**Product:** myoelectric prosthetic hand with wrist and forearm socket, right side, large adult size

**Who needs it and why**
- Prosthetic clinics fit the arm, lend it to users and repair it in their own workshops.
- Users lack a hand that changes grip for tools, cutlery, keys and keyboards.

**Use**
- Power, tripod, key, pointing and flat-hand postures, commanded by two muscle signals.
- Grip force: power 75 N, tripod 34 N, key 15 N.
- A power grip closes within 1 s, and holds with the power off.
- Pushing a door: 60 N on one straight fingertip.
- A 10 kg bag on the upturned palm.
- Knocks on the backs of the fingers do no damage.
- The user can turn the hand at the wrist; it then stays put against 2 N m. The user takes it off without tools.
- 500 grips in a 16-hour day; recharged overnight (8 h).

**Size and mass**
- Palm without thumb: at most 100 mm wide.
- Wrist joint to middle fingertip: at most 200 mm.
- End of limb to wrist joint: at most 145 mm.
- Complete arm with battery: 950 g.

**Must fit**
- A forearm 210 mm round over the muscle bellies, reaching 125 mm into the socket.
- The clinics' skin electrodes, 27 × 18 × 9.5 mm, with 3-pin plugs.
- Their 15 V medical adapter (IEC 60601-1), 5.5 × 2.1 mm plug. The skin must be isolated from the pack and its charger while charging.
- 7.4 V supply.

**Environment**
- Worn all day against sweating skin, indoors and outdoors, 0 to 40 °C.

**Service**
- A clinic technician changes a finger, an electrode or the battery with bench hand tools.

**Volume and maker**
- 300 a year.
- The maker is a medium-sized orthopaedic device firm. It and its suppliers cover casting, moulding, laminating, machining, sheet work, printing, forging, wire forming, heat treatment, plating, textiles and electronics assembly.

# The design

**What the grips ask of each finger**

Pointing sets the index finger apart, the tripod index and middle, and in a power grip each finger stops where the object does. So each finger needs its own drive. The tripod sets the force: the thumb meets index and middle finger, 17 N each. If the outer joint follows the knuckle through a link, the drive feels the pad's lever about both joints. For the longest finger that is about 110 mm, or 17 N × 0.11 m = 1.9 N m at the knuckle. A power grip asks less: 19 N × 84 mm = 1.6 N m.

Two other loads bypass the motors. A door push of 60 N bends a straight finger backwards, and the 10 kg bag bends the whole hand at the wrist.

**Where five drives fit**

| Choice | Taken | Alternative | Why it loses |
|---|---|---|---|
| Finger drive | one motor and lead screw per finger, in the palm | one motor with a differential | cannot hold pointing or key grip separately |
| | | motor in the finger | the 38 mm motor alone is longer than the 37 mm between the joints |
| Motor position | folded back beside the screw | in line with it | 38 + 48 = 86 mm; less than 80 mm is free under the index finger's seat |
| Thumb swing | by the other hand, two detents | sixth drive | about 50 g more (estimate) on a mass already over target |
| Battery | between limb and wrist | beside the limb | adds 19 mm to a forearm already 86 mm thick |

**Finger drive**

A 12 mm motor with a 6.6:1 head turns an M4 screw through 19 and 23 teeth. At the 1.25 A limit, 7.1 mN m × 6.6 × 23/19 × 0.81 gives 46 mN m at the screw. With 0.7 mm lead and an estimated 38 % efficiency, that pulls 157 N. The lever at the knuckle is 12.3 mm at worst, so at least 1.9 N m is there; in the tripod pose it is 13.3 mm and 2.1 N m.

The screw's lead angle is 3.6 degrees against a friction angle of nearly 6, so it holds a grip without current or a brake. A thrust ball bearing takes the pull, and a bronze gland takes the push the other way.

With 17 and 25 teeth the knuckle would turn at about 60 degrees/s, and a 70-degree power grip would take 1.2 s. On the same centres, 19 and 23 teeth are a fifth faster (25/17 ÷ 23/19 = 1.21) and leave only about a tenth of the tripod torque in hand. Closing time and the screw's efficiency have to be measured: 70 / (60 × 1.21) is 0.96 s without the motor's run-up, and a shortfall in either would call for a stronger, heavier motor.

**Knocks and door pushes**

The brass drive link pulls a pin at the end of a curved slot in the first segment. A knock from behind folds the finger along that slot without driving the screw, and a torsion spring straightens it again. A crossed link bends the tip by about 100 degrees over the knuckle's 90.

A straight finger stands on two shoulders, and the rod runs on 0.5 mm past that point, so the drive is unloaded. At the tip's heel, 60 N × 43 mm / 5.5 mm = 470 N on 20 mm², or 23 MPa in nylon. The middle pin pulls as hard on the segment's two nylon cheeks: 470 N / (2 × 2.2 mm × 3 mm) = 36 MPa. The fork's M2.5 screw is loaded too: 5.1 N m on a 4.2 mm lever is 1.2 kN, or 360 MPa.

**Thumb**

The thumb has a shorter drive of the same kind, with a 16:1 head and 17 and 25 teeth. Its peak is 1.95 N m, and a 15 N key grip needs about 15 N × 0.1 m = 1.5 N m; the fingers' gears would leave it only 1.6 N m. The 34 N tripod needs 3.4 N m, more than the motor gives. So the thumb closes first and its screw holds while the fingers squeeze: 3.4 N m / 9.3 mm = 370 N on a bearing rated at 640 N static.

**Palm frame**

A milled chassis, with ribs between the motors, joins the wrist plate to a knuckle block that carries four forks. The bag's 100 N acts 84 mm above the wrist joint. At the chassis windows it makes 5.1 N m on three ribs of at least 3 × 9.5 mm, or about 38 MPa. A bag that lies lower presses on the nylon palm shell, which passes the load to the chassis through three posts.

**Wrist and forearm**

The hand's plug turns in two polymer bushes about 17 mm apart, which see roughly 500 and 600 N from the bag, or less than 5 MPa. Six sprung balls click every 30 degrees. A sprung catch reaches 1.5 mm into the plug's neck; a recessed button frees it.

The limb sits in an inner socket, lacquered to be airtight. Electrodes hang in its rubber gaskets. The outer socket carries the battery beyond the limb's end.

**Pieces at 300 a year**

| Pieces | Material | Process and what it asks |
|---|---|---|
| Sockets, wrist tube, covers, finger and thumb shells, battery strap | PA12 | powder printed, no moulds; pivot bores 0.4 mm under size, then reamed |
| Palm facing, pads, programme button; boot; electrode gaskets | NBR; TPE; EPDM | moulded; soft enough to strip |
| Chassis, knuckle block, forks, actuator housings, thumb frame and mount | aluminium 7075-T6 | milled; inside corners rounded for the cutter |
| Wrist plate | aluminium 7075-T6 | turned, then milled |
| Receiver, spring keeper, collar | aluminium 6061-T6 | turned |
| Lead screws, nut rods, sleeves, release button; pinions | stainless 303 | turned; hobbed |
| Coupling and thumb links; thumb bracket; detent ring | stainless 420 | laser cut, one thumb link also bent; milled; turned; hardened, the bracket on its barrel only |
| Wrist catch | stainless 304 | laser cut, ground |
| Drive nuts, glands | phosphor bronze | turned |
| Drive links; spur gears; link spacer | brass C360 | milled; hobbed; turned |
| Catch housing; knob, middle bushes | acetal | milled; turned |
| Springs | spring steel | wound |
| Battery pad | foam | laser cut |
| Two circuit boards | FR4 | etched, reflow soldered |

Bought: motors, bearings, bushes, pins, screws, thread inserts, detent balls and roller, the thumb's magnet and Hall switch, vibration motor, battery, electrodes, valve with O-ring, switch, charge socket and slip ring.

**Wires through a turning wrist**

Four coaxial contacts carry supply, ground and both muscle signals, so the wrist turns endlessly and the hand pulls off. The fingers hold no wires. The thumb's lead has a slack loop under its boot. Electrode leads have loops that let the inner socket come out by 90 mm. Plugging in the adapter pulls a relay that takes both poles of the pack off the arm and its electrodes.

**Building and repairing**

Chassis and knuckle block are joined first. Drives and fingers go on from little to index, because each drive pin is pressed in from the thumb side. Then come wrist plug, palm cover, thumb, board, boot and back cover. The forearm is built separately; the hand plugs in, and the release button is screwed in last.

**Check against the brief**

- Postures: met by the joints, with five drives, knuckles that turn from 0 to 90 degrees and a thumb set by hand through 68 degrees; choosing them with two muscle signals is firmware, to be tested.
- Grip forces: to be tested; torque suffices by calculation, but in the tripod by only about a tenth.
- Closing in 1 s: to be tested; 70 / (60 × 1.21) is 0.96 s, which leaves 0.04 s for the motor's run-up.
- Holding unpowered: to be tested; the screws lock by calculation.
- Knocks: to be tested. The fingers fold; the thumb has no such slot, so the load of a knock on its screw and gland must be calculated first.
- 60 N on a fingertip: to be tested; the weak points are the fork screw, whose strength class and preload aren't set yet, and the cheeks round the middle pin, which must be thicker if they yield.
- 10 kg bag: to be tested; stresses in the metal frame are low, the nylon palm shell is not worked out, and must be before release.
- Wrist holding 2 N m: to be tested; 2.5 N m estimated, much of it from friction in greased notches. If it falls short, the six springs must be stiffer.
- Removal without tools: to be tested. The button needs no tool, but one hand must press it with 20 N and pull.
- 500 grips: to be tested. Standby of 54 mA × 16 h and 500 × 2 s at 2.8 A make 1.6 Ah of 2.0 Ah.
- Overnight charge: to be tested; 2 Ah at 0.5 A takes a little over 4 h.
- Palm width: met, 89 mm of 100 mm. Wrist to fingertip: met, 92.5 + 37 + 52 = 181.5 mm of 200 mm. Limb's end to wrist joint: met, 129 mm of 145 mm.
- 950 g: missed; about 1,050 g estimated, to be weighed. The outer socket's printed wall is 2 mm, on whose neck the bag puts about 4 MPa; 3 mm would weigh about 30 g more (350 cm² × 1 mm at 1 g/cm³, less 5 g for a narrower brim inside it). The motors have no torque to spare, so the other 100 g would have to come from the metal parts. Where they can be thinned has still to be worked out, and the model below doesn't have it; unless they yield that much, the buyer must first agree to a heavier arm.
- Limb, electrodes, adapter, 7.4 V: met in size and rating. The inner socket is 126 mm deep for 125 mm of limb, and about 210 mm round at the electrodes; its gaskets hold electrodes of 27 × 18 × 9.5 mm, the charge socket takes the 5.5 × 2.1 mm plug at 15 V, and the pack gives 7.4 V. Comfort and isolation to be tested.
- Sweat and 0 to 40 °C: to be tested. The hand has no seals, so it needs a glove in rain. The model has none yet; one must be added, or the hand sealed.
- Repair: to be tested. Hand tools and a pin punch should do, but it is slow: the little finger comes off only after the other three.

design.py (build123d, millimetres) builds the pieces and their assembly, and ends with product, the parts list, where each made piece names the folder of its shop programs. Its other words: bodies: what moves as one, the first standing still; joins: how the copies of a body hold; joints: a tree, each at 0 in the pose drawn; stops: copies that meet at the end of a range; loops: pins that close a linkage; couples: gears, screws, belts and cables; followers: pushed along until they touch; springs: their two ends; order: each copy with the way it comes from, and how far; show: about six seconds of the product at work; stands: false if it is held, hung or bolted down; mounted: what a wall, door or bench holds; slings: cloth or cord fast to two bodies; carries: the load of its use; yearly: how many are made in a year; spec: the ratings, loads, sizes and flows of such a product; drives: what moves each axis; tools: tool points with their payload; harnesses: wires and cables with their ends, holds and runs, cut to length; tolerances: datums, sizes and fits that matter, by piece. Part 1 of 4:

FILE: design.py
"""Right myoelectric hand with five lead-screw drives, on a turning quick-release wrist and a forearm socket.

The hand's frame has its origin on top of the collar. In each digit z runs toward the tip,
y toward the back, and a turn about +x closes it.
"""

import math
from bisect import bisect
from functools import cache
from itertools import accumulate
from typing import NamedTuple

from build123d import *


X, Y, Z = Vector(1, 0, 0), Vector(0, 1, 0), Vector(0, 0, 1)
SIDES = (1, -1)
STANDING = (Align.CENTER, Align.CENTER, Align.MIN)
CUT, KEEP = Mode.SUBTRACT, Mode.INTERSECT
PITCH = {1.6: 0.35, 2: 0.4, 2.5: 0.45, 3: 0.5, 4: 0.7, 5: 0.8, 6: 0.5, 8: 0.75, 10: 0.75}
SINK = 2.24  # head of an ISO 10642 screw, in diameters
STEEL_TIGHT, TIGHT, SNUG = 0.01, 0.02, 0.03  # reamers under size for a press fit in steel, in aluminium and in plastics
BOND_PLAY = 0.03  # for retaining compound
DOWEL_OVER, KNURL_OVER, BUSH_OVER = 0.01, 0.07, 0.06  # an m6 dowel, the mean of a knurl, a polymer bush as sold
BUSH_PLAY = 0.12  # in the bore of a polymer bush; pressed in, 0.05 is left on an m6 pin
WRAPPED_OVER, WRAPPED_PLAY = 0.04, 0.05  # a steel-backed bush as sold, and its bore once pressed in
PIN_BORE, HARD_BORE = 2.07, 2.1  # holes in which a 2 mm pin turns; the second is reamed before hardening
REAM_STOCK, SLOT_STOCK = 0.4, 0.3  # bores and slots in nylon are drawn as sintered, so much under the size to which they are then cut
SINTER_PLAY = 0.2  # on each side of a sintered seat


class Bore(NamedTuple):
    """A hole from its mouth inward; fit is "drill", "flat", "ream" or "tap"."""
    at: tuple
    along: Vector
    d: float
    depth: float
    fit: str = "drill"
    through: bool = True
    sink: float = 0


class Finger(NamedTuple):
    name: str
    knuckle: tuple
    fan: float
    first: float
    tip: float
    toe: float = 0  # turns the plane in which it closes toward the little finger


class Spring(NamedTuple):
    outer: float
    wire: float
    coils: float
    free: float
    fitted: float


# Fingers
FIRST, LITTLE_FIRST = 37, 30
TIP, LONG_TIP, LITTLE_TIP = 45, 52, 37
FINGERS = [
    Finger("index", (27.8, 3, 93), 0, FIRST, TIP, 4.5),
    Finger("middle", (7.7, 4, 92.5), 2, FIRST, LONG_TIP),
    Finger("ring", (-13.7, 3.5, 90.5), 5, FIRST, TIP),
    Finger("little", (-35.5, 2, 84.5), 8, LITTLE_FIRST, LITTLE_TIP),
]
KNUCKLE_RANGE, KNUCKLE_POSE = 90, 5  # in an empty hand the fingertips touch the palm's rubber from 82
ANCHOR = (4.8, 5.8)  # coupling link on the fork
TIP_PIN = (-5.5, 4)
DRIVE_PIN = (-8.5, 13)
SLOT_END, LITTLE_SLOT_END = (-6.8, 20.5), (-8.4, 17)
WAIST, LITTLE_WAIST = (-10.4, 2.6), (-11.8, 3.4)  # front and fullness of a first segment's waist; the little one's walls its slot
SLOT_W, SLOT_R, SLOT_LAND = 2.1, 10, 11.4
FORK_W, FORK_SLOT, FORK_SEAT, FORK_TAIL, FORK_EDGE = 9, 2.6, 5.5, 13, 1.5
FORK_SCREW_Y, FORK_DOWEL_Y = 8.8, -3
ROOT_W, TONGUE_W, LUG_W, LINK_WAY, SIDE_PLAY = 16.6, 10.9, 8, 5.2, 0.25
PIVOT_D, MIDDLE_D, PIN_D = 4, 3, 2
BUSH_WALL, BUSH_L, THUMB_TIP_BUSH_L, SLEEVE_L = 0.75, 3, 8, 14
# A straight finger stands on two shoulders. 70 N on the longest one's pad is 21 MPa on the saddle and 27 MPa on the heel
SADDLE, TIP_HEEL = [(3, 3), (-5, 9.9)], 5  # front of the first segment's saddle on the fork; the tip's heel below its pivot
DIMPLE_AT, DIMPLE_D, DIMPLE_FLOOR = (-1.5, -8.8), 2.4, 6.7  # from the middle pivot
COUPLER_T, COUPLER_W, COUPLER_EYE, COUPLER_KNEE = 2, 3, 2.5, (3, 7)
DRIVE_LINK_L, DRIVE_LINK_T, DRIVE_LINK_R, DRIVE_BOSS_W, DRIVE_BOSS_D = 13, 2.4, 2, 4.6, 3.2
TIP_BEND, DISTAL_L = 20, 24
PAD_SEAT, PAD_FROM = 1.8, 6
NAIL = [(7.5, 10.5), (4.5, 13, 2), (4.1, 21, 8), (1.4, 27)]  # side view of the flat on the back of a fingertip
TIP_SCREW_SEAT = 2
# 0.265 N mm a degree: 13 N mm on the open finger, and 1200 MPa in the wire of a fist
COIL_WIRE, COIL_R, COIL_TURNS, COIL_PITCH, COIL_PRELOAD = 0.7, 3.5, 7, 0.72, 56
COIL_LEGS, LEG_WAY, COIL_ROOM = (10.5, 6.3), 6.8, 6.6  # in a fist the coil is 5.94 long
COIL_WINDOW = 4.8
ARBOR_D, ARBOR_L, MIDDLE_BUSH_SEAT = 5.8, 6.3, 5

# Actuator: origin on the screw's axis in the motor's face, z toward the link
MODULE, PINION_TEETH, GEAR_TEETH, BACKLASH = 0.5, 19, 23, 0.04
THUMB_PINION_TEETH, THUMB_GEAR_TEETH = 17, 25  # slower and stronger, on the same centres
GEAR_CENTRES = MODULE * (PINION_TEETH + GEAR_TEETH) / 2
GEAR_Z, GEAR_W, SHAFT_D, SHAFT_FLAT, SHAFT_PLAY = -11.5, 3, 3, 1.1, 0.04
MOTOR_D, MOTOR_L, THUMB_MOTOR_L, MOTOR_PILOT, MOTOR_PCD = 12, 38, 33, 6, 9.5
SCREW_D, SCREW_L, THUMB_SCREW_L, SCREW_THREAD_END = 4, 27, 15, -0.5
SCREW_BEARING, BEARING_Z, RACE_T = (4, 9, 4), -4.6, 1.3  # thrust bearing F4-9M, 640 N static; the thumb's takes 370 N in a tripod grip
SCREW_COLLAR, JOURNAL_D = (7, 1), 3.96
GLAND_D, GLAND_T, GLAND_PCD = 10, 2.35, 6.5
ROD_D, ROD_PLAY, ROD_L, THUMB_ROD_L = 7, 0.05, 31, 22.5
ROD_TOP, ROD_FLAT, ROD_SLOT, ROD_WEB, ROD_BORE, ROD_PIN_L = 2.4, 2.9, 2.7, 0.8, 4.2, 6.5
NUT_D, NUT_L = 6, 5
ROD_STOP, THUMB_ROD_STOP = 24, 15.5
KEY_Y, KEY_Z, THUMB_KEY_Z = -3.95, 30.5, 15.3  # a finger's rod runs on 0.5 past the stop of the straight finger, and so is unloaded
HOUSING_W, HOUSING_FRONT, HOUSING_BACK, HOUSING_END, HOUSING_TOP = 13, -5.8, 4.3, -8, 40
FOOT_BACK, FOOT_STEP, MOTOR_PLATE = 15.5, 7.4, 2.5
HEAD_W, HEAD_BACK, HEAD_H, HEAD_SCREW = 17, 7.8, 7, (6.4, 5.7)
ROD_Y = -12.5

# Thumb
SWING_AT, SWING_POSE, SWING_RANGE = (15, -25.5), 22, 68
THUMB_LEAN = 35.5
THUMB_PIVOT, THUMB_RANGE = (21, 20), (-10, 35)
THUMB_JOINT, THUMB_TIP_POSE, THUMB_TIP_PIN = (-2.8, 78), 22, (-8.5, 5.5)
THUMB_DRIVE = (-5.5, 39)
THUMB_CRANK, THUMB_ANCHOR = (-9, -2), (6.4, 1.5)
THUMB_GUIDE = 22
THUMB_LINK_T, THUMB_LINK_W, THUMB_LINK_X = 1.5, 3.5, 8.2
THUMB_LINK_KNEES = [(-5, 40), (-4, 53)]
JOGGLE_Z, JOGGLE_ANGLE, JOGGLE_R = 55, 35, 2.3  # the step stays beyond the gear when the thumb is closed
SPACER_D, SPACER_JOURNAL, SPACER_L, SPACER_BORE = 4.4, 3.2, 5.55, 2.1
BARREL_R, BARREL_Z, ARM_W = 8.3, (9.1, 20.9), 7
MOUNT_W, MOUNT_Z, MOUNT_LUG, MOUNT_FACE, MOUNT_BACK = 12, (6, 24), 3, 8.6, 29.5
# 100 N on the back of the opposed thumb pulls the low screw with 530 N, a third of its preload
MOUNT_SCREWS, MOUNT_DOWEL, ROLLER_Z = [(3.3, 21.2), (-3.3, 21.2), (-1.3, 8.6)], (0, 21.6), 15
MOUNT_EYE, FRAME_EYE = 4.8, 4.2
ROLLER_D, ROLLER_L, ROLLER_LIFT, ROLLER_WAY, DETENT_SCREW = 5, 8, 1, (5.1, 11.6, 13.5), (8, 5)
MAGNET, MAGNET_AT, SENSOR = (3, 2), (3.6, 4.4), (4, 5, 1.6)
THUMB_WALL, BOOT_WALL = 1.4, 1.3
THUMB_TIP_SCREWS = [(0, 9.5), (-0.4, 21)]
THUMB_PAD_AT, THUMB_PAD_LEAN = (-8.6, 12), -28

# Rows of the sculpted bodies: z, x0, x1, y0, y1, fullness of the front and of the back, hollow of the front, skew,
# fullness taken off the front corner on the thumb's side
PALM = [
    (2.1, -26.3, 26, -25.5, 25.5, 2, 2, 0, 0, 0),
    (11, -32.7, 31.5, -25, 24.5, 3, 2.6, 0, 0, 0),
    (20, -37, 35, -24.3, 23.5, 4.4, 3.2, 0.5, 0, 0),
    (38, -41.9, 40, -23, 22.3, 5.6, 3.8, 2.2, 0, 0.6),
    (55, -46, 42, -22.3, 21, 6, 4, 3, 0, 1.75),
    (64, -47, 42.4, -22, 20.4, 6, 4.2, 3, 0, 1.85),
    (82, -45.5, 41.8, -22, 19.3, 6.5, 4.6, 3, 0, 2.2),
]
THUMB_HOUSING = [
    (25, -10.8, 10.8, -14.6, 12.7, 3, 2.4),
    (36, -11, 11, -15, 12.8, 2.7, 2.4),
    (45, -11.5, 11.5, -15, 12.7, 2.8, 2.4),
    (52, -11.4, 11.4, -14.6, 12, 3, 2.4),
    (58, -10.4, 10.4, -13.9, 8.6, 2.9, 2.3),
    (68, -8.5, 8.5, -13.1, 4.8, 2.8, 2.6),
    (85, -8.4, 8.4, -13, 4, 4, 4),
]
THUMB_TIP = [
    (-7, -7.8, 7.8, -10, 6.2, 3),
    (3, -8.4, 8.4, -11.2, 5.9, 2.8),
    (13, -9.4, 9.4, -12, 3.9, 2.7, 2.4),
    (20, -9.7, 9.7, -10.4, 3.4, 3, 2.3),
    (25, -9.4, 9.4, -7.8, 3.4, 3.2, 2.2),
]
THUMB_TIP_END = (31.5, -0.3, 0.45)
BOOT = [
    (-30, -12, 1, -23, -12.5, 2.4, 2.4, 0, 0),
    (-26.5, -13, 10.5, -26.5, -7.2, 2.4, 2.4, 0, 0.15),
    (-22, -13.5, 13, -28.5, -1, 2.5, 2.4, 0, 0.22),
    (-14, -15, 14.5, -32, 7.4, 2.6, 2.5, 0, 0.3),
    (-4, -16, 16, -36, 11.6, 2.6, 2.7, 0, 0.33),
    (8, -16.5, 16, -38, 12.7, 2.6, 2.7, 0, 0.3),
    (17, -16, 15, -34, 12.7, 2.6, 2.4, 0, 0.2),
    (25, -14, 13.6, -25, 12.8, 2.6, 2.4, 0, 0.08),
    (32, -12.2, 12.2, -18, 13.7, 2.7, 2.4, 0, 0),
    (37.5, -11.7, 11.7, -16, 13.5, 2.7, 2.4, 0, 0),
    (47, -11.7, 11.7, -16, 13.5, 2.7, 2.4, 0, 0),
]
BOOT_CUFF = 37.5  # stretched over the housing
THUMB_SEAM = 38
BOOT_FOLDS = (-12, 33, 6, 1.5)  # from, to, number, height
SOCKET = [
    (-255, -45, 43.5, -43, 43, 2.1),
    (-240, -43.9, 41.5, -41.5, 41.5, 2.1),
    (-231, -43.6, 40.6, -41.3, 41.3, 2.1),
    (-222, -43, 39.3, -41, 41, 2.1),
    (-197, -40.9, 38.8, -40, 40, 2.1),
    (-171, -38.4, 38.6, -38.5, 38.5, 2.1),
    (-154, -35.3, 38.2, -36, 36, 2.1),
    (-145, -33, 37.3, -34.3, 34.3, 2),
    (-128, -28.9, 32, -30.3, 30.3, 2),
    (-111, -27.5, 30, -28.6, 28.6, 2),
    (-94, -27, 29.4, -28, 28, 2),
    (-90, -27, 28.2, -27.5, 27.5, 2),
]
LINER = [  # for a limb 210 round at the electrodes, with a band 5 % tighter behind them that seals on the skin
    (-255, -41.2, 39.7, -37, 37, 2.05),
    (-244, -37.6, 35.2, -31.3, 31.3, 2.1),
    (-231, -39.5, 36.4, -32, 32, 2.25),
    (-222, -39, 35.4, -31.2, 31.2, 2.35),
    (-200, -37.2, 34.8, -30.6, 30.6, 2.35),
    (-172, -34, 34, -29.6, 29.6, 2.2),
    (-150, -29, 29, -27, 27, 2),
]
LINER_END = (-127, 0)

# Palm
SEAM_Y, FACING_T, SHELL_T, COVER_T = 5, 1.5, 1.2, 1.8
CUFF_TOP, CUFF_X, CUFF_R, CUFF_Y = 77.6, 25, 290, -8  # the arched upper edge of the palm
RIB_PITCH, RIB_R, RIB_DEPTH = 4.4, 1.6, 0.85
RIB_ENDS = [40, 40, 40, 40, 28, 26, 24, 24, 22, 22]  # where each groove runs out, in 48ths of the way across the front
SIDE_RIB_PITCH, SIDE_RIB_STARTS = 5.2, [43, 43, 43, 43, 44, 45, 45]
BUTTON_AT, BUTTON_SIZE, BUTTON_T = (-2, 52), (14, 22), 1.7
BUTTON_BOSS, BUTTON_RIBS, BUTTON_RELIEF = 8.5, 6, 0.4
SEAM_W, SEAM_DEPTH, WRIST_BAND = 0.7, 0.4, (3.6, 14.5)
BLOCK_T, BLOCK_X, BLOCK_FRONT, BLOCK_SEAT = 7, (-45, 41.5), 9.6, 8.7
BLOCK_BACK = [(41.5, 17.3, 11), (-2, 20, 250), (-45, 16.8, 11)]
CHASSIS_Y, CHASSIS_EDGE, PLATE_T, RIB_W, LUG_WIDTH = (1, 10.5), -21.5, 2, 3, 5.6
RIBS = [(17.8, 79, 1), (-2.2, 77.5, 3.5), (-23, 72, 6.5)]  # x and z of the top, fan
LUG_SCREW_Y = 6
COVER_TOP_SCREWS = [(17.6, 14.3, 84.8), (-3, 14.8, 83.6)]  # x, y, seat
FOOT_SCREWS = [(s * x, y) for x, y in ((17.5, 7.2), (8.4, 16.4)) for s in SIDES]
HEEL_X, HEEL_BACK, HEEL_TOP = (5.6, 11.2), 19.4, 15.5
COVER_FOOT_SCREW, COVER_LUG_W, COVER_LUG_Y, COVER_LUG_TOP = (0, 24.5, 8), 11, (15.5, 21.2), 11
PALM_POSTS, PALM_POST_D = [(17.5, 67.5), (-1.5, 66.5), (-17.5, 19)], 4.4
SHELL_PAD_Y, SHELL_PAD_H, SHELL_WEB_Z, SHELL_WEB_T = (-8, 11), 7, 14, 1.5
BOARD_Y, BOARD_T, TACT_H = 12, 1, 1.5
BOARD_OUTLINE = [(-28, 26), (28.5, 26), (33.5, 42), (33.5, 62), (-25, 62), (-25, 55), (-36.5, 55), (-36.5, 47)]
BOARD_SCREWS = [(18.1, 58.3), (-21.3, 58.3), (-18.2, 29.7), (18.5, 37.5)]
MOTOR_SOCKETS = {"index": (27.3, 61, 1), "middle": (8.6, 61, 1), "ring": (-11.5, 61, 1), "little": (-30.3, 54, 1),
                 "thumb": (21.8, 27, -1)}  # x and z of the mouth, and the way it faces
WRIST_SOCKET, VIBRATOR_SOCKET = (0, 27), (-24.5, 27)
VIBRATOR_AT, VIBRATOR = (-18.3, 12.3), (8, 2.7)

# Wrist and forearm
WRIST_HEIGHT = -SOCKET[0][0]
PLATE_D, PLATE_STEP_D, PLATE_Z = 50, 44, (1, 2, 5)
UPPER_BUSH, BUSH_FLANGE, LOWER_BUSH, LOWER_BUSH_Z = (25, 27, 6), (32, 1), (18, 20, 8), -24  # bore, seat, length
PLUG_BORE, PLUG_NECK, PLUG_NOSE, PLUG_END = 12, 14.8, 14, -33.7
DETENT_R, DETENT_SEAT, DETENT_Z, DETENT_W, DETENT_CONE, CLICKS, WRIST_BALLS = 12, 18.5, -10.2, 8, 2.7, 12, range(0, 360, 60)
BALL_D, BALL_BORE, BALL_LIP, NOTCH, SPRING_NEST = 4, 4.2, 3.8, 0.7, 1.5
# Greased, the 42 degree flanks hold the wrist with 2.5 N m (22 N on each ball) and the thumb with 1.5 N m (110 N on the roller)
NOTCH_FLANK, WRIST_SPRING, THUMB_SPRING = 42, Spring(3.9, 0.7, 3, 6.2, 5.3), Spring(7, 1.4, 4.75, 14.6, 12.2)
RECEIVER_D, RECEIVER_END, RIM_T, RIM_PCD, RIM_SCREW_COUNT = 42, -25, 2.5, 46, 6
RECEIVER_BARREL, RECEIVER_BORE, KEEPER_D, KEEPER_Z = 40.2, 18.6, 41.85, (-14, -6.5)
COLLAR_D, COLLAR_END = 52, -18
SKIRT_D, SKIRT_BORE, SKIRT_END = 47, 44, -42  # the collar's end, bonded in the tube
CATCH_T, CATCH_R, CATCH_BORE, CATCH_TRAVEL, CATCH_TONGUE, CATCH_TAIL = 4.2, 12.5, 19, 2, (6, 20), -10.6
CATCH_PLAY, CATCH_FLOOR, CATCH_DOWELS = 0.15, 2, [(16.5, 0), (-16.5, -2)]
CATCH_SPRING = Spring(3.9, 0.6, 6, 9.8, 8)  # 11 N at rest, 20 N as the hand comes free
RELEASE_D, RELEASE_STEM, RELEASE_STUD, RELEASE_L = 10, (3.8, 2.6), (2.5, 4.5), 5.2
RELEASE_KEY, RELEASE_DISH = (2.05, 1.6), 14.6  # hexagon socket; the hollow round the button
WRIST_BOARD_D, WRIST_BOARD_T, WRIST_BOARD_Z = 40, 1.6, -36
CARRIER_SCREWS = [(a * 14.5, b * 8.5) for a in SIDES for b in SIDES]
CONTACT_D, CONTACT_TOP = 6, -19
TUBE_D, TUBE_END, TUBE_BORE, TUBE_SEAT = (52.4, 54), -90, 48, SKIRT_D + 0.35
TUBE_LINES = (-21.5, -29, -33, -46, -59)
KNOB_Z, KNOB_D, KNOB_L, KNOB_X, KNOB_EDGE, KNOB_TRAVEL = -58.7, 14, 9.5, 26.3, 1.6, 1.5
PLUNGER_D, KNOB_BORE, KNOB_BORE_L = 4, 3.9, 5
SWITCH_SEAT, JACK_SEAT, JACK_ANGLE, PANEL_T = 23.5, 24.8, 165, 2.5
SOCKET_WALL, LINER_WALL, BRIM_H, SPIGOT_H = 2, 2, 20, 20
BRIM_EDGE, BRIM_ANGLES, STEADY_Z, STEADY_W = 12, (60, 120, 240, 300), (-162, -144), 5
VALVE_AT, VALVE_LEAN, VALVE_D, VALVE_L, VALVE_HEAD = (28.9, -143.8), 12, 10, 5.2, (16, 6.8)
VALVE_CORD, VALVE_GROOVE = 1.5, (2, 1.15)  # its O-ring is squeezed by 23 % and fills 77 % of the groove
BATTERY, BATTERY_Z = (19, 37, 51), -118  # two 18500 cells
BATTERY_PAD_T, BATTERY_SQUEEZE = 2, 0.6
STRAP_SCREWS, STRAP_W, STRAP_T = [(s * 13.2, s * 10.5) for s in SIDES], 6.2, 3.5
ELECTRODE, ELECTRODE_R, ELECTRODE_Y, ELECTRODE_Z, LEAD_HOLE = (18, 9.5, 27), 2, 27.4, -218, (-15.2, 8)
ELECTRODE_WAIST, ELECTRODE_GIVE, ELECTRODE_PLUG_Y = (1.6, 4.6, 0.6), 1, 7.2  # its groove: from, to, depth
GASKET_SKIN, GASKET_RIM, GASKET_STEPS = 0.85, 0.9, (0.5, 3.2, 4.1, 6.2)  # how far collar, skin, wall and rim reach past the electrode


# Linkages

def turned(point, angle):
    c, s = math.cos(math.radians(angle)), math.sin(math.radians(angle))
    return point[0] * c - point[1] * s, point[0] * s + point[1] * c


def plus(a, b):
    return a[0] + b[0], a[1] + b[1]


def heading(a, b):
    """The turn about x that points z from a to b."""
    return math.degrees(math.atan2(a[0] - b[0], b[1] - a[1]))


def coupler_length(first):
    return math.dist(ANCHOR, plus((0, first), TIP_PIN))


def middle_angle(first, knuckle):
    """The crossed four-bar: the middle joint's angle at that of the knuckle."""
    anchor, joint = turned(ANCHOR, -knuckle), (0, first)
    span, arm = math.dist(anchor, joint), math.hypot(*TIP_PIN)
    opening = math.degrees(math.acos((span**2 + arm**2 - coupler_length(first) ** 2) / (2 * span * arm)))
    return heading(joint, anchor) % 360 - opening - heading((0, 0), TIP_PIN)


def rod_pin(crank, rod_y, way):
    """Where the drive link from that crank pin meets the rod's axis."""
    return rod_y, crank[1] + way * math.sqrt(DRIVE_LINK_L**2 - (crank[0] - rod_y) ** 2)


def side(point, angle=0):
    return Pos(0, *point) * Rot(angle, 0, 0)


KNUCKLES = [Pos(*f.knuckle) * Rot(0, -f.fan, 0) * Rot(0, 0, -f.toe) for f in FINGERS]
ACTUATOR = Pos(0, ROD_Y, -FORK_SEAT - BLOCK_T - HOUSING_TOP)
BRACKET = Pos(*SWING_AT) * Rot(0, 0, -90 - SWING_POSE)
THUMB = BRACKET * side(THUMB_PIVOT, -THUMB_LEAN)
THUMB_LINK_END = plus(THUMB_JOINT, turned(THUMB_TIP_PIN, THUMB_TIP_POSE))
BRACKET_CRANK, BRACKET_ANCHOR = (plus(THUMB_PIVOT, turned(p, -THUMB_LEAN)) for p in (THUMB_CRANK, THUMB_ANCHOR))


# Sketches and features

def outline(*corners):
    """A face through corners (u, v) or (u, v, radius)."""
    points, ends = [Vector(c[:2]) for c in corners], []
    for k, p in enumerate(points):
        a, b = (points[k - 1] - p).normalized(), (points[(k + 1) % len(points)] - p).normalized()
        r, half = sum(corners[k][2:]), math.radians(a.get_angle(b)) / 2
        reach = r / math.tan(half)
        ends.append((p + a * reach, p + (a + b).normalized() * (r / math.sin(half) - r), p + b * reach) if r else (p,))
    return chained(ends)


def belt(*wheels):
    """A face inside a belt laid anticlockwise round wheels (u, v, radius); a negative radius lies outside it."""
    normals, ends = [], []
    for a, b in zip(wheels, wheels[1:] + wheels[:1]):
        normals.append(math.atan2(b[1] - a[1], b[0] - a[0]) - math.acos((a[2] - b[2]) / math.dist(a[:2], b[:2])))
    for k, (u, v, r) in enumerate(wheels):
        wrap = (normals[k] - normals[k - 1]) % math.copysign(math.tau, r)
        angles = [normals[k - 1] + wrap * f for f in ((0, 0.5, 1) if r else (0,))]
        ends.append([Vector(u + r * math.cos(t), v + r * math.sin(t)) for t in angles])
    return chained(ends)


def chained(ends):
    edges = [Edge.make_three_point_arc(*e) for e in ends if len(e) == 3]
    edges += [Edge.make_line(a[-1], b[0]) for a, b in zip(ends, ends[1:] + ends[:1]) if (a[-1] - b[0]).length > 1e-6]
    face = Face(Wire(edges))
    return face if face.normal_at().Z > 0 else -face


def strip(path, width, eyes):
    """A flat link along a path, with an eye of the given radius at each end."""
    with BuildSketch() as sketch:
        for a, b in zip(path, path[1:]):
            add(belt((*a, width / 2), (*b, width / 2)))
        for centre, radius in zip((path[0], path[-1]), eyes):
            with Locations(centre):
                Circle(radius)
    return sketch.sketch


def notch(radius, follower, lift, angle):
    """A vee with a round root in a rim of that radius, at that angle from +y, in which a ball or roller sinks by lift."""
    root, flank, (cos, sin) = follower / 2 - 0.4, 0.75 * follower, turned((1, 0), NOTCH_FLANK)
    apex = radius - lift + follower / 2 * (1 - 1 / cos)
    return outline(turned((0, apex), angle) + (root,), *(turned((s * flank * cos, apex + flank * sin), angle) for s in SIDES))


def across(face, width, mode=Mode.ADD):
    """Extrudes a side view (y, z) to both sides of x = 0."""
    extrude(Plane.YZ * face, width / 2, both=True, mode=mode)


def along_y(face, y0, y1, mode=Mode.ADD):
    extrude(Plane.XZ.offset(-y0) * face, y1 - y0, dir=Y, mode=mode)


def along_z(face, z0, z1, mode=Mode.ADD):
    extrude(Plane.XY.offset(z0) * face, z1 - z0, dir=Z, mode=mode)


def block(xs, ys, zs, mode=Mode.ADD):
    with Locations((min(xs), min(ys), min(zs))):
        Box(*(abs(b - a) for a, b in (xs, ys, zs)), align=Align.MIN, mode=mode)


def post(at, along, d, length, mode=Mode.ADD):
    with Locations(Plane(at, z_dir=along)):
        Cylinder(d / 2, length, align=STANDING, mode=mode)


def lathe(*corners, mode=Mode.ADD):
    """Revolves a half section (r, z) about z."""
    revolve(Plane.XZ * outline(*corners), Axis.Z, mode=mode)


def holes(*bores):
    for b in bores:
        start = Vector(b.at) - b.along
        post(start, b.along, b.d, b.depth + 1, CUT)
        if b.fit == "tap" and not b.through:
            post(b.at, b.along, b.d - PITCH[b.d], b.depth + 3 * PITCH[b.d], CUT)
        if b.sink:
            post(start, b.along, b.sink, 1, CUT)
            with Locations(Plane(b.at, z_dir=b.along)):
                Cone(b.sink / 2, b.d / 2, (b.sink - b.d) / 2, align=STANDING, mode=CUT)


def sintered_holes(bores):
    holes(*(b._replace(d=b.d - REAM_STOCK) for b in bores))


def cross_bore(point, d, width, fit="ream"):
    return Bore((width / 2, *point), -X, d, width, fit)


def point_of(place, *xyz):
    return tuple((place * Pos(*xyz)).position)


def way_of(place, way):
    return (place * Pos(way)).position - place.position


# Sculpted bodies

def rim(row):
    """The four quarters of a row's outline as close points, from +x round the back."""
    z, x0, x1, y0, y1, front, back, hollow, skew, ease = row
    quarters = []
    for q in range(4):
        n, points = (back, back, front, front - ease)[q], []
        for k in range(61):
            c, s = turned((1, 0), 90 * q + 1.5 * k)
            r = (abs(c) ** n + abs(s) ** n) ** (-1 / n)
            dip = hollow * math.cos(r * c * math.pi / 2) ** 2 * (q > 1)
            y = (y0 + y1 + (y1 - y0) * r * s) / 2 + dip
            points.append(Vector((x0 + x1 + (x1 - x0) * r * c) / 2 + skew * y, y, z))
        quarters.append(points)
    return quarters


def spaced(points, count):
    run = [0, *accumulate((b - a).length for a, b in zip(points, points[1:]))]
    spots = [(bisect(run, s := run[-1] * k / count) - 1, s) for k in range(count)]
    return [points[i] + (points[i + 1] - points[i]) * ((s - run[i]) / (run[i + 1] - run[i])) for i, s in spots]


def section(row, count):
    points = [p for quarter in rim(row) for p in spaced(quarter, count)]
    return Wire([Edge.make_spline(points[2:] + points[:2], periodic=True, parameters=list(range(len(points) + 1)))])


def between(rows, marks, s):
    """The row at s, on curves that pass through the given rows and never overshoot them."""
    rates = [[(v - u) / (q - p) for u, v in zip(a, b)] for a, b, p, q in zip(rows, rows[1:], marks, marks[1:])]
    slopes = [rates[0], *([2 * p * q / (p + q) if p * q > 0 else 0 for p, q in zip(a, b)] for a, b in zip(rates, rates[1:])), rates[-1]]
    k = min(max(bisect(marks, s) - 1, 0), len(rows) - 2)
    h = marks[k + 1] - marks[k]
    t = (s - marks[k]) / h
    return [(1 + 2 * t) * (1 - t) ** 2 * a + t * (1 - t) ** 2 * h * p + t * t * (3 - 2 * t) * b + t * t * (t - 1) * h * q
            for a, b, p, q in zip(rows[k], rows[k + 1], slopes[k], slopes[k + 1])]


def body(rows, wall=0.0, dome=None, folds=None, count=4, steps=16):
    """A smooth solid along z. With wall: the room inside it, which runs 1 past each open end. dome: (z, y) of a round tip,
    and a power under 1 if it stays broad in x."""
    rows = [[*r, *(r[5], 0, 0, 0)[len(r) - 6:]] for r in rows]
    if wall:
        near = [(rows[max(k - 1, 0)], rows[min(k + 1, len(rows) - 1)]) for k in range(len(rows))]
        rows = [[r[0], *(r[i] - (-1) ** i * wall * math.hypot(1, (b[i] - a[i]) / (b[0] - a[0])) for i in range(1, 5)), *r[5:]]
                for r, (a, b) in zip(rows, near)]
    if dome:
        z, x0, x1, y0, y1, *rest = rows[-1]
        for angle in (20, 38, 54, 68, 80):
            f, rise = turned((1, 0), angle)
            middle = (y0 + y1) / 2 * (1 - rise) + dome[1] * rise
            broad = f ** math.prod(dome[2:])
            rows.append([z + (dome[0] - wall - z) * rise, x0 * broad, x1 * broad, middle - (y1 - y0) * f / 2, middle + (y1 - y0) * f / 2, *rest])
    marks = [0, *accumulate(math.hypot(b[0] - a[0], max(abs(b[i] - a[i]) for i in range(1, 5))) for a, b in zip(rows, rows[1:]))]
    start, end = -bool(wall), marks[-1] + (bool(wall) and not dome)
    even = [between(rows, marks, start + (end - start) * k / steps) for k in range(steps + 1)]
    for row in even:
        if folds and folds[0] < row[0] < folds[1]:
            swell = folds[3] * math.sin(math.pi * folds[2] * (row[0] - folds[0]) / (folds[1] - folds[0])) ** 2
            row[1:5] = row[1] - swell, row[2] + swell, row[3] - swell, row[4] + swell / 2.5
    return Solid.make_loft([section(row, count) for row in even])


@cache
def palm_skin(wall=0.0):
    return body(PALM, wall, count=10, steps=14)


@cache
def boot_skin(wall=0.0):
    return body(BOOT, wall, folds=BOOT_FOLDS, count=5, steps=62).split(Plane.XY.offset(BOOT_CUFF), Keep.BOTTOM)


@cache
def thumb_skin(wall=0.0):
    return body(THUMB_HOUSING, wall)


@cache
def thumb_tip_skin():
    return body(THUMB_TIP, dome=THUMB_TIP_END, steps=24)


@cache
def socket_skin(wall=0.0):
    return body(SOCKET, wall, steps=30)


@cache
def tip_skin(length):
    bend = length - DISTAL_L
    rows = [
        (-7, -6.9, 6.9, -6.4, 7.4, 2.8, 4.4),
        (6, -6.9, 6.9, -6.3, 6.3, 2.6),
        (bend - 2, -6.6, 6.6, -5.8, 6.4, 2.4),
        (bend + 3, -6.4, 6.4, -7, 5.5, 2.4),
        (bend + 10, -6.2, 6.2, -10.2, 2.7, 2.3),
        (length - 6, -5.7, 5.7, -12.3, -0.7, 2.2),
    ]
    return body(rows, dome=(length, -DISTAL_L * math.tan(math.radians(TIP_BEND))), steps=28)


# Finger pieces

BUSH_SEAT = PIVOT_D + 2 * BUSH_WALL
FORK_HOLES = [
    cross_bore((0, 0), BUSH_SEAT, FORK_W),
    cross_bore(ANCHOR, PIN_D, FORK_W),
    Bore((0, FORK_SCREW_Y, -FORK_SEAT), Z, 2.5, FORK_SEAT, "tap"),
    Bore((0, FORK_DOWEL_Y, -FORK_SEAT), Z, 2.05, 2.6, through=False),
]


def fork_outline(less=0.0):
    return belt((less - 5.2, -FORK_SEAT, 0), (FORK_TAIL - less, -FORK_SEAT, 0), (*ANCHOR, 4.3 - less), (0, 0, 4.6 - less))


def fork_blank():
    with BuildPart() as part:
        across(fork_outline(), FORK_W)
        fillet(part.faces().filter_by(Axis.X).edges().filter_by(Axis.Y, reverse=True), FORK_EDGE)
    return part.part


def make_knuckle_fork():
    with BuildPart() as part:
        add(fork_blank())
        block((-FORK_SLOT / 2, FORK_SLOT / 2), (-10, 15), (0, 15), CUT)
        holes(*FORK_HOLES)
    return part.part


def first_segment_holes(length):
    return [cross_bore((0, 0), PIVOT_D, ROOT_W), cross_bore((0, length), MIDDLE_D - SNUG, ROOT_W)]


def pin_slot(end, width):
    with BuildSketch() as slot:
        with BuildLine() as track:
            RadiusArc(DRIVE_PIN, end, SLOT_R)
        SlotArc(track.edge(), width)
    return slot.sketch


def first_segment(length, slot_end, waist):
    half, (front, fullness) = ROOT_W / 2, waist
    rows = [
        (-6, -half, half, -11, 11, 4.5),
        (4, -half, half, -12, 10, 4.2),
        (13, -7.5, 7.5, -12.2, 8.9, 3.5),
        (length - 12, -6.9, 6.9, front, 8.3, fullness, 2.6),
        (length - 4, -7.8, 7.8, -10, 8.3, 3),
        (length + 5, -8, 8, -9, 9, 3.5),
    ]
    skin = body(rows, count=5, steps=12)
    with BuildSketch() as profile:
        add(outline((5, 0), (5.6, 9.6, 3), (11, 12.2), (11, length - 7.5), (8.4, length - 7.3), (7.1, length - TIP_HEEL),
                    (3.7, length - TIP_HEEL), (4, length), (-4, length),
                    (-4, length - 7, 3), (-14, length - 12), (-14, 12.6), (-10.4, 9.9, 2), (-5.2, 9.9, 0.6), (-5, 0)))
        Circle(5)
        with Locations((0, length)):
            Circle(4)
    ledge = COIL_R + COIL_WIRE / 2
    with BuildPart() as part:
        add(skin)
        across(profile.sketch, 20, KEEP)
        across(outline((-15, -8), (15, -8), (15, 11.4), (6.6, 11.4), (5, 9), *SADDLE, (-15, 9.9)), FORK_W + 2 * SIDE_PLAY, CUT)
        # the saddle has the form of the fork's brow, on which it lies when the finger is straight
        across(fork_outline(FORK_EDGE / 3), FORK_W + 2 * SIDE_PLAY, CUT)
        add(fork_blank(), mode=CUT)
        across(outline((-15, length - 7.8), (ledge, length - 7.8), (ledge, length - TIP_HEEL), (15, length - TIP_HEEL), (15, length + 8),
                       (-15, length + 8)), TONGUE_W + 2 * SIDE_PLAY, CUT)
        post((0, -3.3, length - 11), Z, 10, 6, CUT)
        # way of the coupling link, with the ledge that the spring's leg bears on
        across(outline((-6, 0), (6.8, 0), (6.8, 9), (ledge, length - 12), (ledge, length), (-8, length), (-8, length - 11),
                       (-6, length - 18)), FORK_SLOT + SINTER_PLAY, CUT)
        block((-LEG_WAY / 2, LEG_WAY / 2), (-2, ledge), (length - COIL_LEGS[0] - 0.7, length), CUT)
        # way of the drive link, whose pin runs up the slot when the finger is knocked from behind
        across(belt((DRIVE_PIN[0], 9, 3), (*slot_end, 2.4), (DRIVE_PIN[0] - 4, 12, 2.8)), LINK_WAY, CUT)
        across(pin_slot(slot_end, SLOT_W - SLOT_STOCK), 20, CUT)
        sintered_holes(first_segment_holes(length))
        for s in SIDES:
            post((s * SLEEVE_L / 2, 0, 0), X * s, 5.4, 3, CUT)
            extrude(Plane.YZ.offset(s * SLOT_LAND / 2) * pin_slot(slot_end, SLOT_W + SINTER_PLAY), 3, dir=X * s, mode=CUT)
            post((s * DIMPLE_FLOOR, *plus((0, length), DIMPLE_AT)), X * s, DIMPLE_D, 3, CUT)
    return part.part


def make_first_segment():
    return first_segment(FIRST, SLOT_END, WAIST)


def make_little_first_segment():
    return first_segment(LITTLE_FIRST, LITTLE_SLOT_END, LITTLE_WAIST)


def distal(length):
    """The frame of the bent end of a fingertip."""
    return side((0, length - DISTAL_L), TIP_BEND)


def tip_screws(length):
    return [(3.6, 9.8), *(plus((0, length - DISTAL_L), turned(p, TIP_BEND)) for p in ((2, 5), (1.2, 19.5)))]


def pad_room(place):
    return Solid.make_box(30, 15, 35, Plane((-15, -15, 0))).moved(place)


def tip_holes(way):
    return [Bore((way * TONGUE_W / 2, 0, 0), X * -way, MIDDLE_BUSH_SEAT - SNUG, (TONGUE_W - COIL_ROOM) / 2, "ream"),
            Bore((way * LUG_W / 2, *TIP_PIN), X * -way, PIN_D, LUG_W / 2, "ream")]


def halved(screws, way):
    """Keeps the half on that side of x = 0; the left one takes the screws' heads, the right one their threads."""
    block((0, -20 * way), (-50, 50), (-50, 120), CUT)
    for point in screws:
        if way < 0:
            post((1, *point), -X, 1.8, 15, CUT)
            post((-TIP_SCREW_SEAT, *point), -X, 3.4, 12, CUT)
        else:
            post((-1, *point), X, 1.3, 5.5, CUT)


@cache
def whole_tip(length):
    ledge = COIL_R + COIL_WIRE / 2
    with BuildPart() as part:
        add(tip_skin(length))
        across(belt((0, 0, TIP_HEEL), (12, -TIP_HEEL, 0), (12, 60, 0), (-22, 60, 0), (-22, 20, 0)), 20, KEEP)
        for s in SIDES:
            cheek = outline((-12, -9), (9, -9), (9, 2.5), (-1, 6.6, 9), (-12, 7.5))
            extrude(Plane.YZ.offset(s * TONGUE_W / 2) * cheek, 4, dir=X * s, mode=CUT)
        across(belt((0, 0, 4.6), (-2, 7, 3), (*TIP_PIN, 3.1)), LUG_W)
        across(outline((0, -7), (0, 2), (-3, 7.2), (-11, 11), (-11, -7)), FORK_SLOT, CUT)
        # room for the coil and for the sweep of its long leg
        across(belt((0, 0, ledge + 0.5), (-9, -7, 0), (ledge + 0.5, -7, 0)), COIL_ROOM, CUT)
        across(outline((0, -7), (9, -7), (9, 1), (0, -1)), COIL_WINDOW, CUT)
        block((-LEG_WAY / 2, LEG_WAY / 2), (ledge - 1.1, ledge), (1.5, COIL_LEGS[1] + 0.7), CUT)
        add(pad_room(distal(length) * Pos(0, -PAD_SEAT, PAD_FROM)), mode=CUT)
        extrude(distal(length) * (Plane.YZ * outline(*NAIL, (NAIL[0][0], NAIL[-1][1]))), 10, both=True, mode=CUT)
    return part.part


def tip_half(length, way):
    with BuildPart() as part:
        add(whole_tip(length))
        halved(tip_screws(length), way)
        sintered_holes(tip_holes(way))
    return part.part


def make_fingertip_right():
    return tip_half(TIP, 1)


def make_fingertip_left():
    return tip_half(TIP, -1)


def make_long_fingertip_right():
    return tip_half(LONG_TIP, 1)


def make_long_fingertip_left():
    return tip_half(LONG_TIP, -1)


def make_little_fingertip_right():
    return tip_half(LITTLE_TIP, 1)


def make_little_fingertip_left():
    return tip_half(LITTLE_TIP, -1)


def pad(skin, seat):
    """The part of a digit's skin that lies before its pad seat, with the seat in y = 0."""
    with BuildPart() as part:
        add(skin.moved(seat.inverse()))
        add(pad_room(Location()), mode=KEEP)
    return part.part


def make_finger_pad():
    return pad(tip_skin(TIP), distal(TIP) * Pos(0, -PAD_SEAT, PAD_FROM))


def coupler_outline(first):
    length = coupler_length(first)
    return strip([(0, 0), (-COUPLER_KNEE[0], length - COUPLER_KNEE[1]), (0, length)], COUPLER_W, (COUPLER_EYE, DRIVE_LINK_R))


def coupler_holes(first):
    return [cross_bore((0, z), HARD_BORE, COUPLER_T) for z in (0, coupler_length(first))]


def coupling_link(first):
    with BuildPart() as part:
        across(coupler_outline(first), COUPLER_T)
        holes(*coupler_holes(first))
    return part.part


def make_coupling_link():
    return coupling_link(FIRST)


def make_little_coupling_link():
    return coupling_link(LITTLE_FIRST)


DRIVE_LINK_HOLES = [cross_bore((0, 0), PIN_BORE, DRIVE_LINK_T), cross_bore((0, DRIVE_LINK_L), PIN_D, DRIVE_LINK_T)]


def drive_link_outline():
    return belt((0, 0, DRIVE_LINK_R), (0, DRIVE_LINK_L, DRIVE_LINK_R))


def make_drive_link():
    with BuildPart() as part:
        across(drive_link_outline(), DRIVE_LINK_T)
        post((-DRIVE_BOSS_W / 2, 0, DRIVE_LINK_L / 2), X, DRIVE_BOSS_D, DRIVE_BOSS_W)
        holes(*DRIVE_LINK_HOLES)
    return part.part


COIL_ANGLE = 360 * COIL_TURNS + round(middle_angle((FIRST + LITTLE_FIRST) / 2, KNUCKLE_POSE), 1)
COIL_START = (-COIL_PITCH * COIL_ANGLE / 720, COIL_R, -COIL_LEGS[0])


def make_finger_spring():
    """Winds up as the middle joint closes; its legs press toward the back of both segments."""
    with BuildLine() as wire:
        coil = Helix(COIL_PITCH, COIL_PITCH * COIL_ANGLE / 360, COIL_R)
        Line(coil @ 0 - coil % 0 * COIL_LEGS[0], coil @ 0)
        Line(coil @ 1, coil @ 1 + coil % 1 * COIL_LEGS[1])
    seat = Plane.YZ.offset(COIL_START[0])
    with BuildPart() as part:
        with BuildSketch(Plane(seat.location * Plane(coil @ 0 - coil % 0 * COIL_LEGS[0], z_dir=coil % 0).location)):
            Circle(COIL_WIRE / 2)
        sweep(path=seat * wire.wire())
    return part.part


MIDDLE_BUSH_BORE, MIDDLE_JOURNAL = MIDDLE_D + 0.1, MIDDLE_BUSH_SEAT + 0.02
MIDDLE_BUSH_END = [(MIDDLE_JOURNAL / 2 - 0.3, TONGUE_W / 2), (MIDDLE_JOURNAL / 2, TONGUE_W / 2 - 0.3), (MIDDLE_JOURNAL / 2, ARBOR_L / 2),
                   (ARBOR_D / 2, ARBOR_L / 2)]


def make_middle_bush():
    """One bore through both halves of a tip, which it sets in line. Its thick middle is the coil's arbor and keeps it captive"""
    end = [(MIDDLE_BUSH_BORE / 2, TONGUE_W / 2), *MIDDLE_BUSH_END]
    return revolved([*end, *((r, -z) for r, z in end[::-1])])


SLEEVE_THREAD = 5.8


def make_pivot_sleeve():
    with BuildPart() as part:
        Cylinder((PIVOT_D - TIGHT) / 2, SLEEVE_L)
        chamfer(part.edges().filter_by(GeomType.CIRCLE), 0.3)
        Hole((2.5 - PITCH[2.5]) / 2)
        holes(*(Bore((0, 0, s * SLEEVE_L / 2), Z * -s, 2.5, SLEEVE_THREAD, "tap") for s in SIDES))
    return part.part


# Actuator pieces

def drive_holes(top, key_z):
    end = (0, 0, HOUSING_END)
    return [
        Bore(end, Z, ROD_D, top - HOUSING_END, "ream"),
        Bore(end, Z, GLAND_D, GLAND_T + 1.25, "tap", False),
        Bore(end, Z, SCREW_BEARING[1] + BOND_PLAY, BEARING_Z + SCREW_BEARING[2] - HOUSING_END, "ream", False),
        Bore((0, GEAR_CENTRES, -MOTOR_PLATE), Z, MOTOR_PILOT, MOTOR_PLATE, "ream"),
        *(Bore((s * MOTOR_PCD / 2, GEAR_CENTRES, -MOTOR_PLATE), Z, 1.8, MOTOR_PLATE) for s in SIDES),
        cross_bore((KEY_Y, key_z), PIN_D, HOUSING_W),
    ]


def drive_foot():
    """The end of a housing that carries the bearing and the motor."""
    half = HOUSING_W / 2
    along_z(outline((-half, HOUSING_FRONT, 5), (half, HOUSING_FRONT, 5), (half, FOOT_BACK, 4.5), (-half, FOOT_BACK, 4.5)), HOUSING_END, 0)
    block((-half, half), (FOOT_STEP, FOOT_BACK), (HOUSING_END, -MOTOR_PLATE), CUT)


HOUSING_HOLES = [*drive_holes(HOUSING_TOP, KEY_Z),
                 *(Bore((s * HEAD_SCREW[0], HEAD_SCREW[1], HOUSING_TOP), -Z, 2, HEAD_H, "tap") for s in SIDES)]


def mirrored(*corners):
    return outline(*corners, *((-c[0], *c[1:]) for c in corners[::-1]))


def make_actuator_housing():
    half, ear, neck = HOUSING_W / 2, HEAD_W / 2, HOUSING_TOP - HEAD_H
    with BuildPart() as part:
        along_z(mirrored((half, HOUSING_FRONT), (half, -1.5, 3.2), (ear, 2.5), (ear, HEAD_BACK, 1.5), (6, HEAD_BACK), (2.5, HOUSING_BACK, 3.2)),
                0, HOUSING_TOP)
        block((-ear, ear), (HOUSING_BACK, HEAD_BACK), (0, neck), CUT)
        along_y(mirrored((half, 0), (half, neck - 3, 3.2), (ear, neck - 0.5), (ear, HOUSING_TOP)), -10, 10, KEEP)
        drive_foot()
        holes(*HOUSING_HOLES)
    return part.part


def lead_screw_section(length):
    """Gear seat, journal in the gland, collar, and the thread beyond the thrust bearing."""
    r, stub, collar = SCREW_D / 2, SHAFT_D / 2, SCREW_COLLAR[0] / 2
    shoulder, back = GEAR_Z + GEAR_W, BEARING_Z - SCREW_COLLAR[1]
    return [(0, GEAR_Z), (stub - 0.3, GEAR_Z), (stub, GEAR_Z + 0.3), (stub, shoulder), (JOURNAL_D / 2, shoulder), (JOURNAL_D / 2, back),
            (collar, back), (collar, BEARING_Z), (r, BEARING_Z), (r, length - 0.5), (r - 0.5, length), (0, length)]


GLAND_SECTION = [(SCREW_D / 2, 0), (GLAND_D / 2, 0), (GLAND_D / 2, GLAND_T - 0.4), (GLAND_D / 2 - 0.4, GLAND_T), (SCREW_D / 2, GLAND_T)]

GLAND_HOLES = [Bore((s * GLAND_PCD / 2, 0, 0), Z, 1.2, GLAND_T) for s in SIDES]


def make_bearing_gland():
    """Carries the screw beside its gear and takes a push on the digit's back. A pin driver sets it to 0.05 of end play."""
    with BuildPart() as part:
        lathe(*GLAND_SECTION)
        holes(*GLAND_HOLES)
    return part.part


def revolved(corners):
    with BuildPart() as part:
        lathe(*corners)
    return part.part


def spindle(length):
    with BuildPart() as part:
        lathe(*lead_screw_section(length))
        block((-2, 2), (SHAFT_FLAT, 2), (GEAR_Z, GEAR_Z + GEAR_W), CUT)
    return part.part


def make_lead_screw():
    return spindle(SCREW_L)


def make_thumb_lead_screw():
    return spindle(THUMB_SCREW_L)


ROD_PIN_HOLE = cross_bore((0, 0), PIN_D, ROD_D)
NUT_SEAT = (NUT_L + 0.8, NUT_L + 1.6)  # tapped and drilled


def nut_rod(length, stop):
    """Origin on the link pin. The flat slides on the key pin, and its shoulder is the open stop."""
    with BuildPart() as part:
        post((0, 0, -length), Z, ROD_D - ROD_PLAY, length + ROD_TOP)
        chamfer(part.edges().sort_by(Axis.Z)[-1], 0.3)
        post((0, 0, -length), Z, ROD_BORE, length - ROD_SLOT - ROD_WEB, CUT)
        post((0, 0, -length), Z, NUT_D, NUT_SEAT[0], CUT)
        post((0, 0, -length), Z, NUT_D - PITCH[NUT_D], NUT_SEAT[1], CUT)
        block((-4, 4), (-4, -ROD_FLAT), (-stop, ROD_TOP), CUT)
        block((-FORK_SLOT / 2, FORK_SLOT / 2), (-4, 4), (-ROD_SLOT, ROD_TOP), CUT)
        holes(ROD_PIN_HOLE)
    return part.part


def make_nut_rod():
    return nut_rod(ROD_L, ROD_STOP)


def make_thumb_nut_rod():
    return nut_rod(THUMB_ROD_L, THUMB_ROD_STOP)


def make_drive_nut():
    """Screwed into the rod on a mandrel, with retaining compound."""
    return tube(NUT_D, SCREW_D, NUT_L)


def gear_bore():
    """Fits the flat of a motor's shaft or of a lead screw."""
    r, flat = (SHAFT_D + SHAFT_PLAY) / 2, SHAFT_FLAT + SHAFT_PLAY / 2
    half = math.sqrt(r**2 - flat**2)
    return chained([[Vector(flat, half), Vector(-r, 0), Vector(flat, -half)]])


def spur_gear(teeth):
    pitch_r, pressure = MODULE * teeth / 2, math.radians(20)
    base, root, top = pitch_r * math.cos(pressure), pitch_r - 1.25 * MODULE, pitch_r + MODULE

    def half_tooth(r):
        roll = math.acos(min(base / r, 1))
        return math.degrees((math.pi * MODULE / 2 - BACKLASH) / (2 * pitch_r) + math.tan(pressure) - pressure - math.tan(roll) + roll)

    def flank(r, tooth, way):
        return turned((r, 0), 360 * tooth / teeth + way * half_tooth(r))

    edges = []
    for k in range(teeth):
        for way in SIDES:
            edges.append(Edge.make_line(flank(root, k, way), flank(base, k, way)))
            edges.append(Edge.make_three_point_arc(*(flank(r, k, way) for r in (base, (base + top) / 2, top))))
        edges += [Edge.make_line(flank(top, k, -1), flank(top, k, 1)), Edge.make_line(flank(root, k, 1), flank(root, k + 1, -1))]
    with BuildPart() as part:
        extrude(Face(Wire(edges)), GEAR_W, dir=Z)
        along_z(gear_bore(), 0, GEAR_W, CUT)
    return part.part


def make_spur_gear():
    return spur_gear(GEAR_TEETH)


def make_motor_pinion():
    return spur_gear(PINION_TEETH)


def make_thumb_spur_gear():
    return spur_gear(THUMB_GEAR_TEETH)


def make_thumb_motor_pinion():
    return spur_gear(THUMB_PINION_TEETH)


# Thumb pieces

FRAME_PIVOT = (-THUMB_DRIVE[0], THUMB_DRIVE[1])
FRAME_SCREW, FRAME_SCREW_SEAT = (5.6, -2.1), 9
FRAME_DOWELS, FRAME_DOWEL_DEPTH = [(5.6, -5.9), (-3.8, 11.2)], 3.8  # they take the grip's moment from the housing
FRAME_GAP = ARM_W + 0.2
FRAME_HOLES = [*drive_holes(THUMB_GUIDE + 3.5, THUMB_KEY_Z), cross_bore(FRAME_PIVOT, BUSH_SEAT, HOUSING_W),
               *(Bore((s * HOUSING_W / 2, *at), X * -s, 2.1, FRAME_DOWEL_DEPTH, through=False) for s in SIDES for at in FRAME_DOWELS),
               *(Bore((s * HOUSING_W / 2, *FRAME_SCREW), X * -s, 2, 3.2, "tap", False) for s in SIDES)]


def make_thumb_frame():
    """Its cheeks hold the bushes 10 apart: pushing the thumb over its detent puts 250 N, or 21 MPa, on each."""
    with BuildPart() as part:
        across(belt((HOUSING_FRONT, 0, 0), (HOUSING_BACK, 0, 0), (HOUSING_BACK + 3.1, 31.8, -3.1), (*FRAME_PIVOT, FRAME_EYE),
                    (HOUSING_FRONT + 4, 27, 4)), HOUSING_W)
        along_y(mirrored((FRAME_GAP / 2, THUMB_GUIDE, 3.2), (FRAME_GAP / 2, 50)), -10, 15, CUT)
        drive_foot()
        block((-2.2, 2.2), (GEAR_CENTRES, FOOT_BACK), (-MOTOR_PLATE, 0), CUT)  # lets the motor's shaft in from the side
        holes(*FRAME_HOLES)
    return part.part


CRANK_SLOT = [(10, THUMB_PIVOT[1] + 4), (4.6, BRACKET_CRANK[1] - 2.3)]  # reach and floor of its two steps
BRACKET_HOLES = [
    Bore((0, 0, BARREL_Z[1]), -Z, PIVOT_D, BARREL_Z[1] - BARREL_Z[0], "ream"),
    cross_bore(THUMB_PIVOT, PIVOT_D - STEEL_TIGHT, ARM_W),
    cross_bore(BRACKET_CRANK, PIN_D, ARM_W),
    Bore((*turned(MAGNET_AT, 90 + SWING_POSE), BARREL_Z[1]), -Z, MAGNET[0] + 0.1, MAGNET[1] + 0.1, "flat", False),
    cross_bore(BRACKET_ANCHOR, 2, ARM_W, "tap"),
]


def make_thumb_bracket():
    """At each end of the swing an ear lies on the mount and a notch of the hardened barrel faces the roller."""
    near, far = 90 + SWING_POSE, 90 + SWING_POSE + SWING_RANGE
    half, ear = ARM_W / 2, MOUNT_W / 2 - 0.8
    with BuildSketch() as plan:
        Circle(BARREL_R)
        add(outline((0, 0), turned((0, 20), near), turned((0, 20), far)), mode=KEEP)
        add(outline((half, 36), (-half, 36), (-half, 7.5, 5.2), turned((ear, MOUNT_FACE), near) + (1,), turned((0, MOUNT_FACE), near), (0, 0),
                    turned((0, MOUNT_FACE), far), turned((-ear, MOUNT_FACE), far) + (1,), (ear, 2.5, 4), (half, 7.5, 5.2)))
        add([notch(BARREL_R, ROLLER_D, ROLLER_LIFT, a) for a in (near, far)], mode=CUT)
    low, high = BARREL_Z
    with BuildPart() as part:
        along_z(plan.sketch, low, 30)
        across(belt((-9, low, 0), (12, low + 4, 4), (*BRACKET_ANCHOR, 2.4), (*THUMB_PIVOT, 4.2), (*BRACKET_CRANK, 2.6),
                    (6.3, high + 3.2, -3.2), (-4.5, high, 0), (-9, high - 4.5, 0)), 24, KEEP)
        for reach, floor in CRANK_SLOT:
            along_z(belt((0, BRACKET_CRANK[0] - 2.4, FORK_SLOT / 2), (0, BRACKET_CRANK[0] + reach, FORK_SLOT / 2)), floor, 30, CUT)
        holes(*BRACKET_HOLES)
    return part.part


MOUNT_HOLES = [
    Bore((0, 0, MOUNT_Z[1]), -Z, BUSH_SEAT, MOUNT_Z[1] - MOUNT_Z[0], "ream"),
    Bore((0, MOUNT_BACK, ROLLER_Z), -Y, DETENT_SCREW[0] - PITCH[DETENT_SCREW[0]], DETENT_SCREW[1] + THUMB_SPRING.fitted + 0.4, "flat", False),
    Bore((0, MOUNT_BACK, ROLLER_Z), -Y, DETENT_SCREW[0], DETENT_SCREW[1] + 2, "tap", False),
    Bore((MOUNT_DOWEL[0], MOUNT_BACK, MOUNT_DOWEL[1]), -Y, 2.05, 5.2, through=False),
    *(Bore((x, MOUNT_BACK, z), -Y, 2.5, 6.3, "tap", False) for x, z in MOUNT_SCREWS),
]


def make_thumb_mount():
    """Its lugs hold the bushes 15 apart: two stalled fingers put 290 N, or 24 MPa, on one."""
    half = MOUNT_W / 2
    with BuildPart() as part:
        along_z(belt((0, 0, MOUNT_EYE), (half, MOUNT_FACE, 0), (half, MOUNT_BACK, 0), (-half, MOUNT_BACK, 0), (-half, MOUNT_FACE, 0)), *MOUNT_Z)
        block((-half, half), (-5, MOUNT_FACE), (MOUNT_Z[0] + MOUNT_LUG, MOUNT_Z[1] - MOUNT_LUG), CUT)
        with BuildSketch(Plane.XZ):
            with Locations((0, ROLLER_Z)):
                RectangleRounded(*ROLLER_WAY[:2], 2.1)
        extrude(amount=-ROLLER_WAY[2], mode=CUT)
        holes(*MOUNT_HOLES)
    return part.part


THUMB_DRIVE_LINK_HOLES = [cross_bore((0, z), HARD_BORE, COUPLER_T) for z in (0, DRIVE_LINK_L)]


def make_thumb_drive_link():
    """Hardened, as it bears the push of two fingers on a short crank"""
    with BuildPart() as part:
        across(drive_link_outline(), COUPLER_T)
        holes(*THUMB_DRIVE_LINK_HOLES)
    return part.part


JOGGLE_END = JOGGLE_Z + THUMB_LINK_X / math.tan(math.radians(JOGGLE_ANGLE))
THUMB_LINK_PATH, THUMB_LINK_EYES = [THUMB_ANCHOR, *THUMB_LINK_KNEES, THUMB_LINK_END], (3, COUPLER_EYE)
THUMB_LINK_HOLES = [Bore((THUMB_LINK_X + THUMB_LINK_T / 2, *THUMB_ANCHOR), -X, SPACER_JOURNAL, THUMB_LINK_T, "ream"),
                    cross_bore(THUMB_LINK_END, HARD_BORE, THUMB_LINK_T)]


def make_thumb_link():
    """Runs beside the actuator and steps in to the middle of the tip."""
    half, outer = THUMB_LINK_T / 2, JOGGLE_R + THUMB_LINK_T
    mitre = half * math.tan(math.radians(JOGGLE_ANGLE / 2))
    with BuildPart() as part:
        along_y(outline((THUMB_LINK_X + half, -5), (THUMB_LINK_X + half, JOGGLE_Z + mitre, outer), (half, JOGGLE_END + mitre, JOGGLE_R),
                        (half, 90), (-half, 90), (-half, JOGGLE_END - mitre, outer), (THUMB_LINK_X - half, JOGGLE_Z - mitre, JOGGLE_R),
                        (THUMB_LINK_X - half, -5)), -20, 15)
        across(strip(THUMB_LINK_PATH, THUMB_LINK_W, THUMB_LINK_EYES), 24, KEEP)
        holes(*THUMB_LINK_HOLES)
    return part.part


SPACER_STEP = SPACER_L - THUMB_LINK_T - 0.2
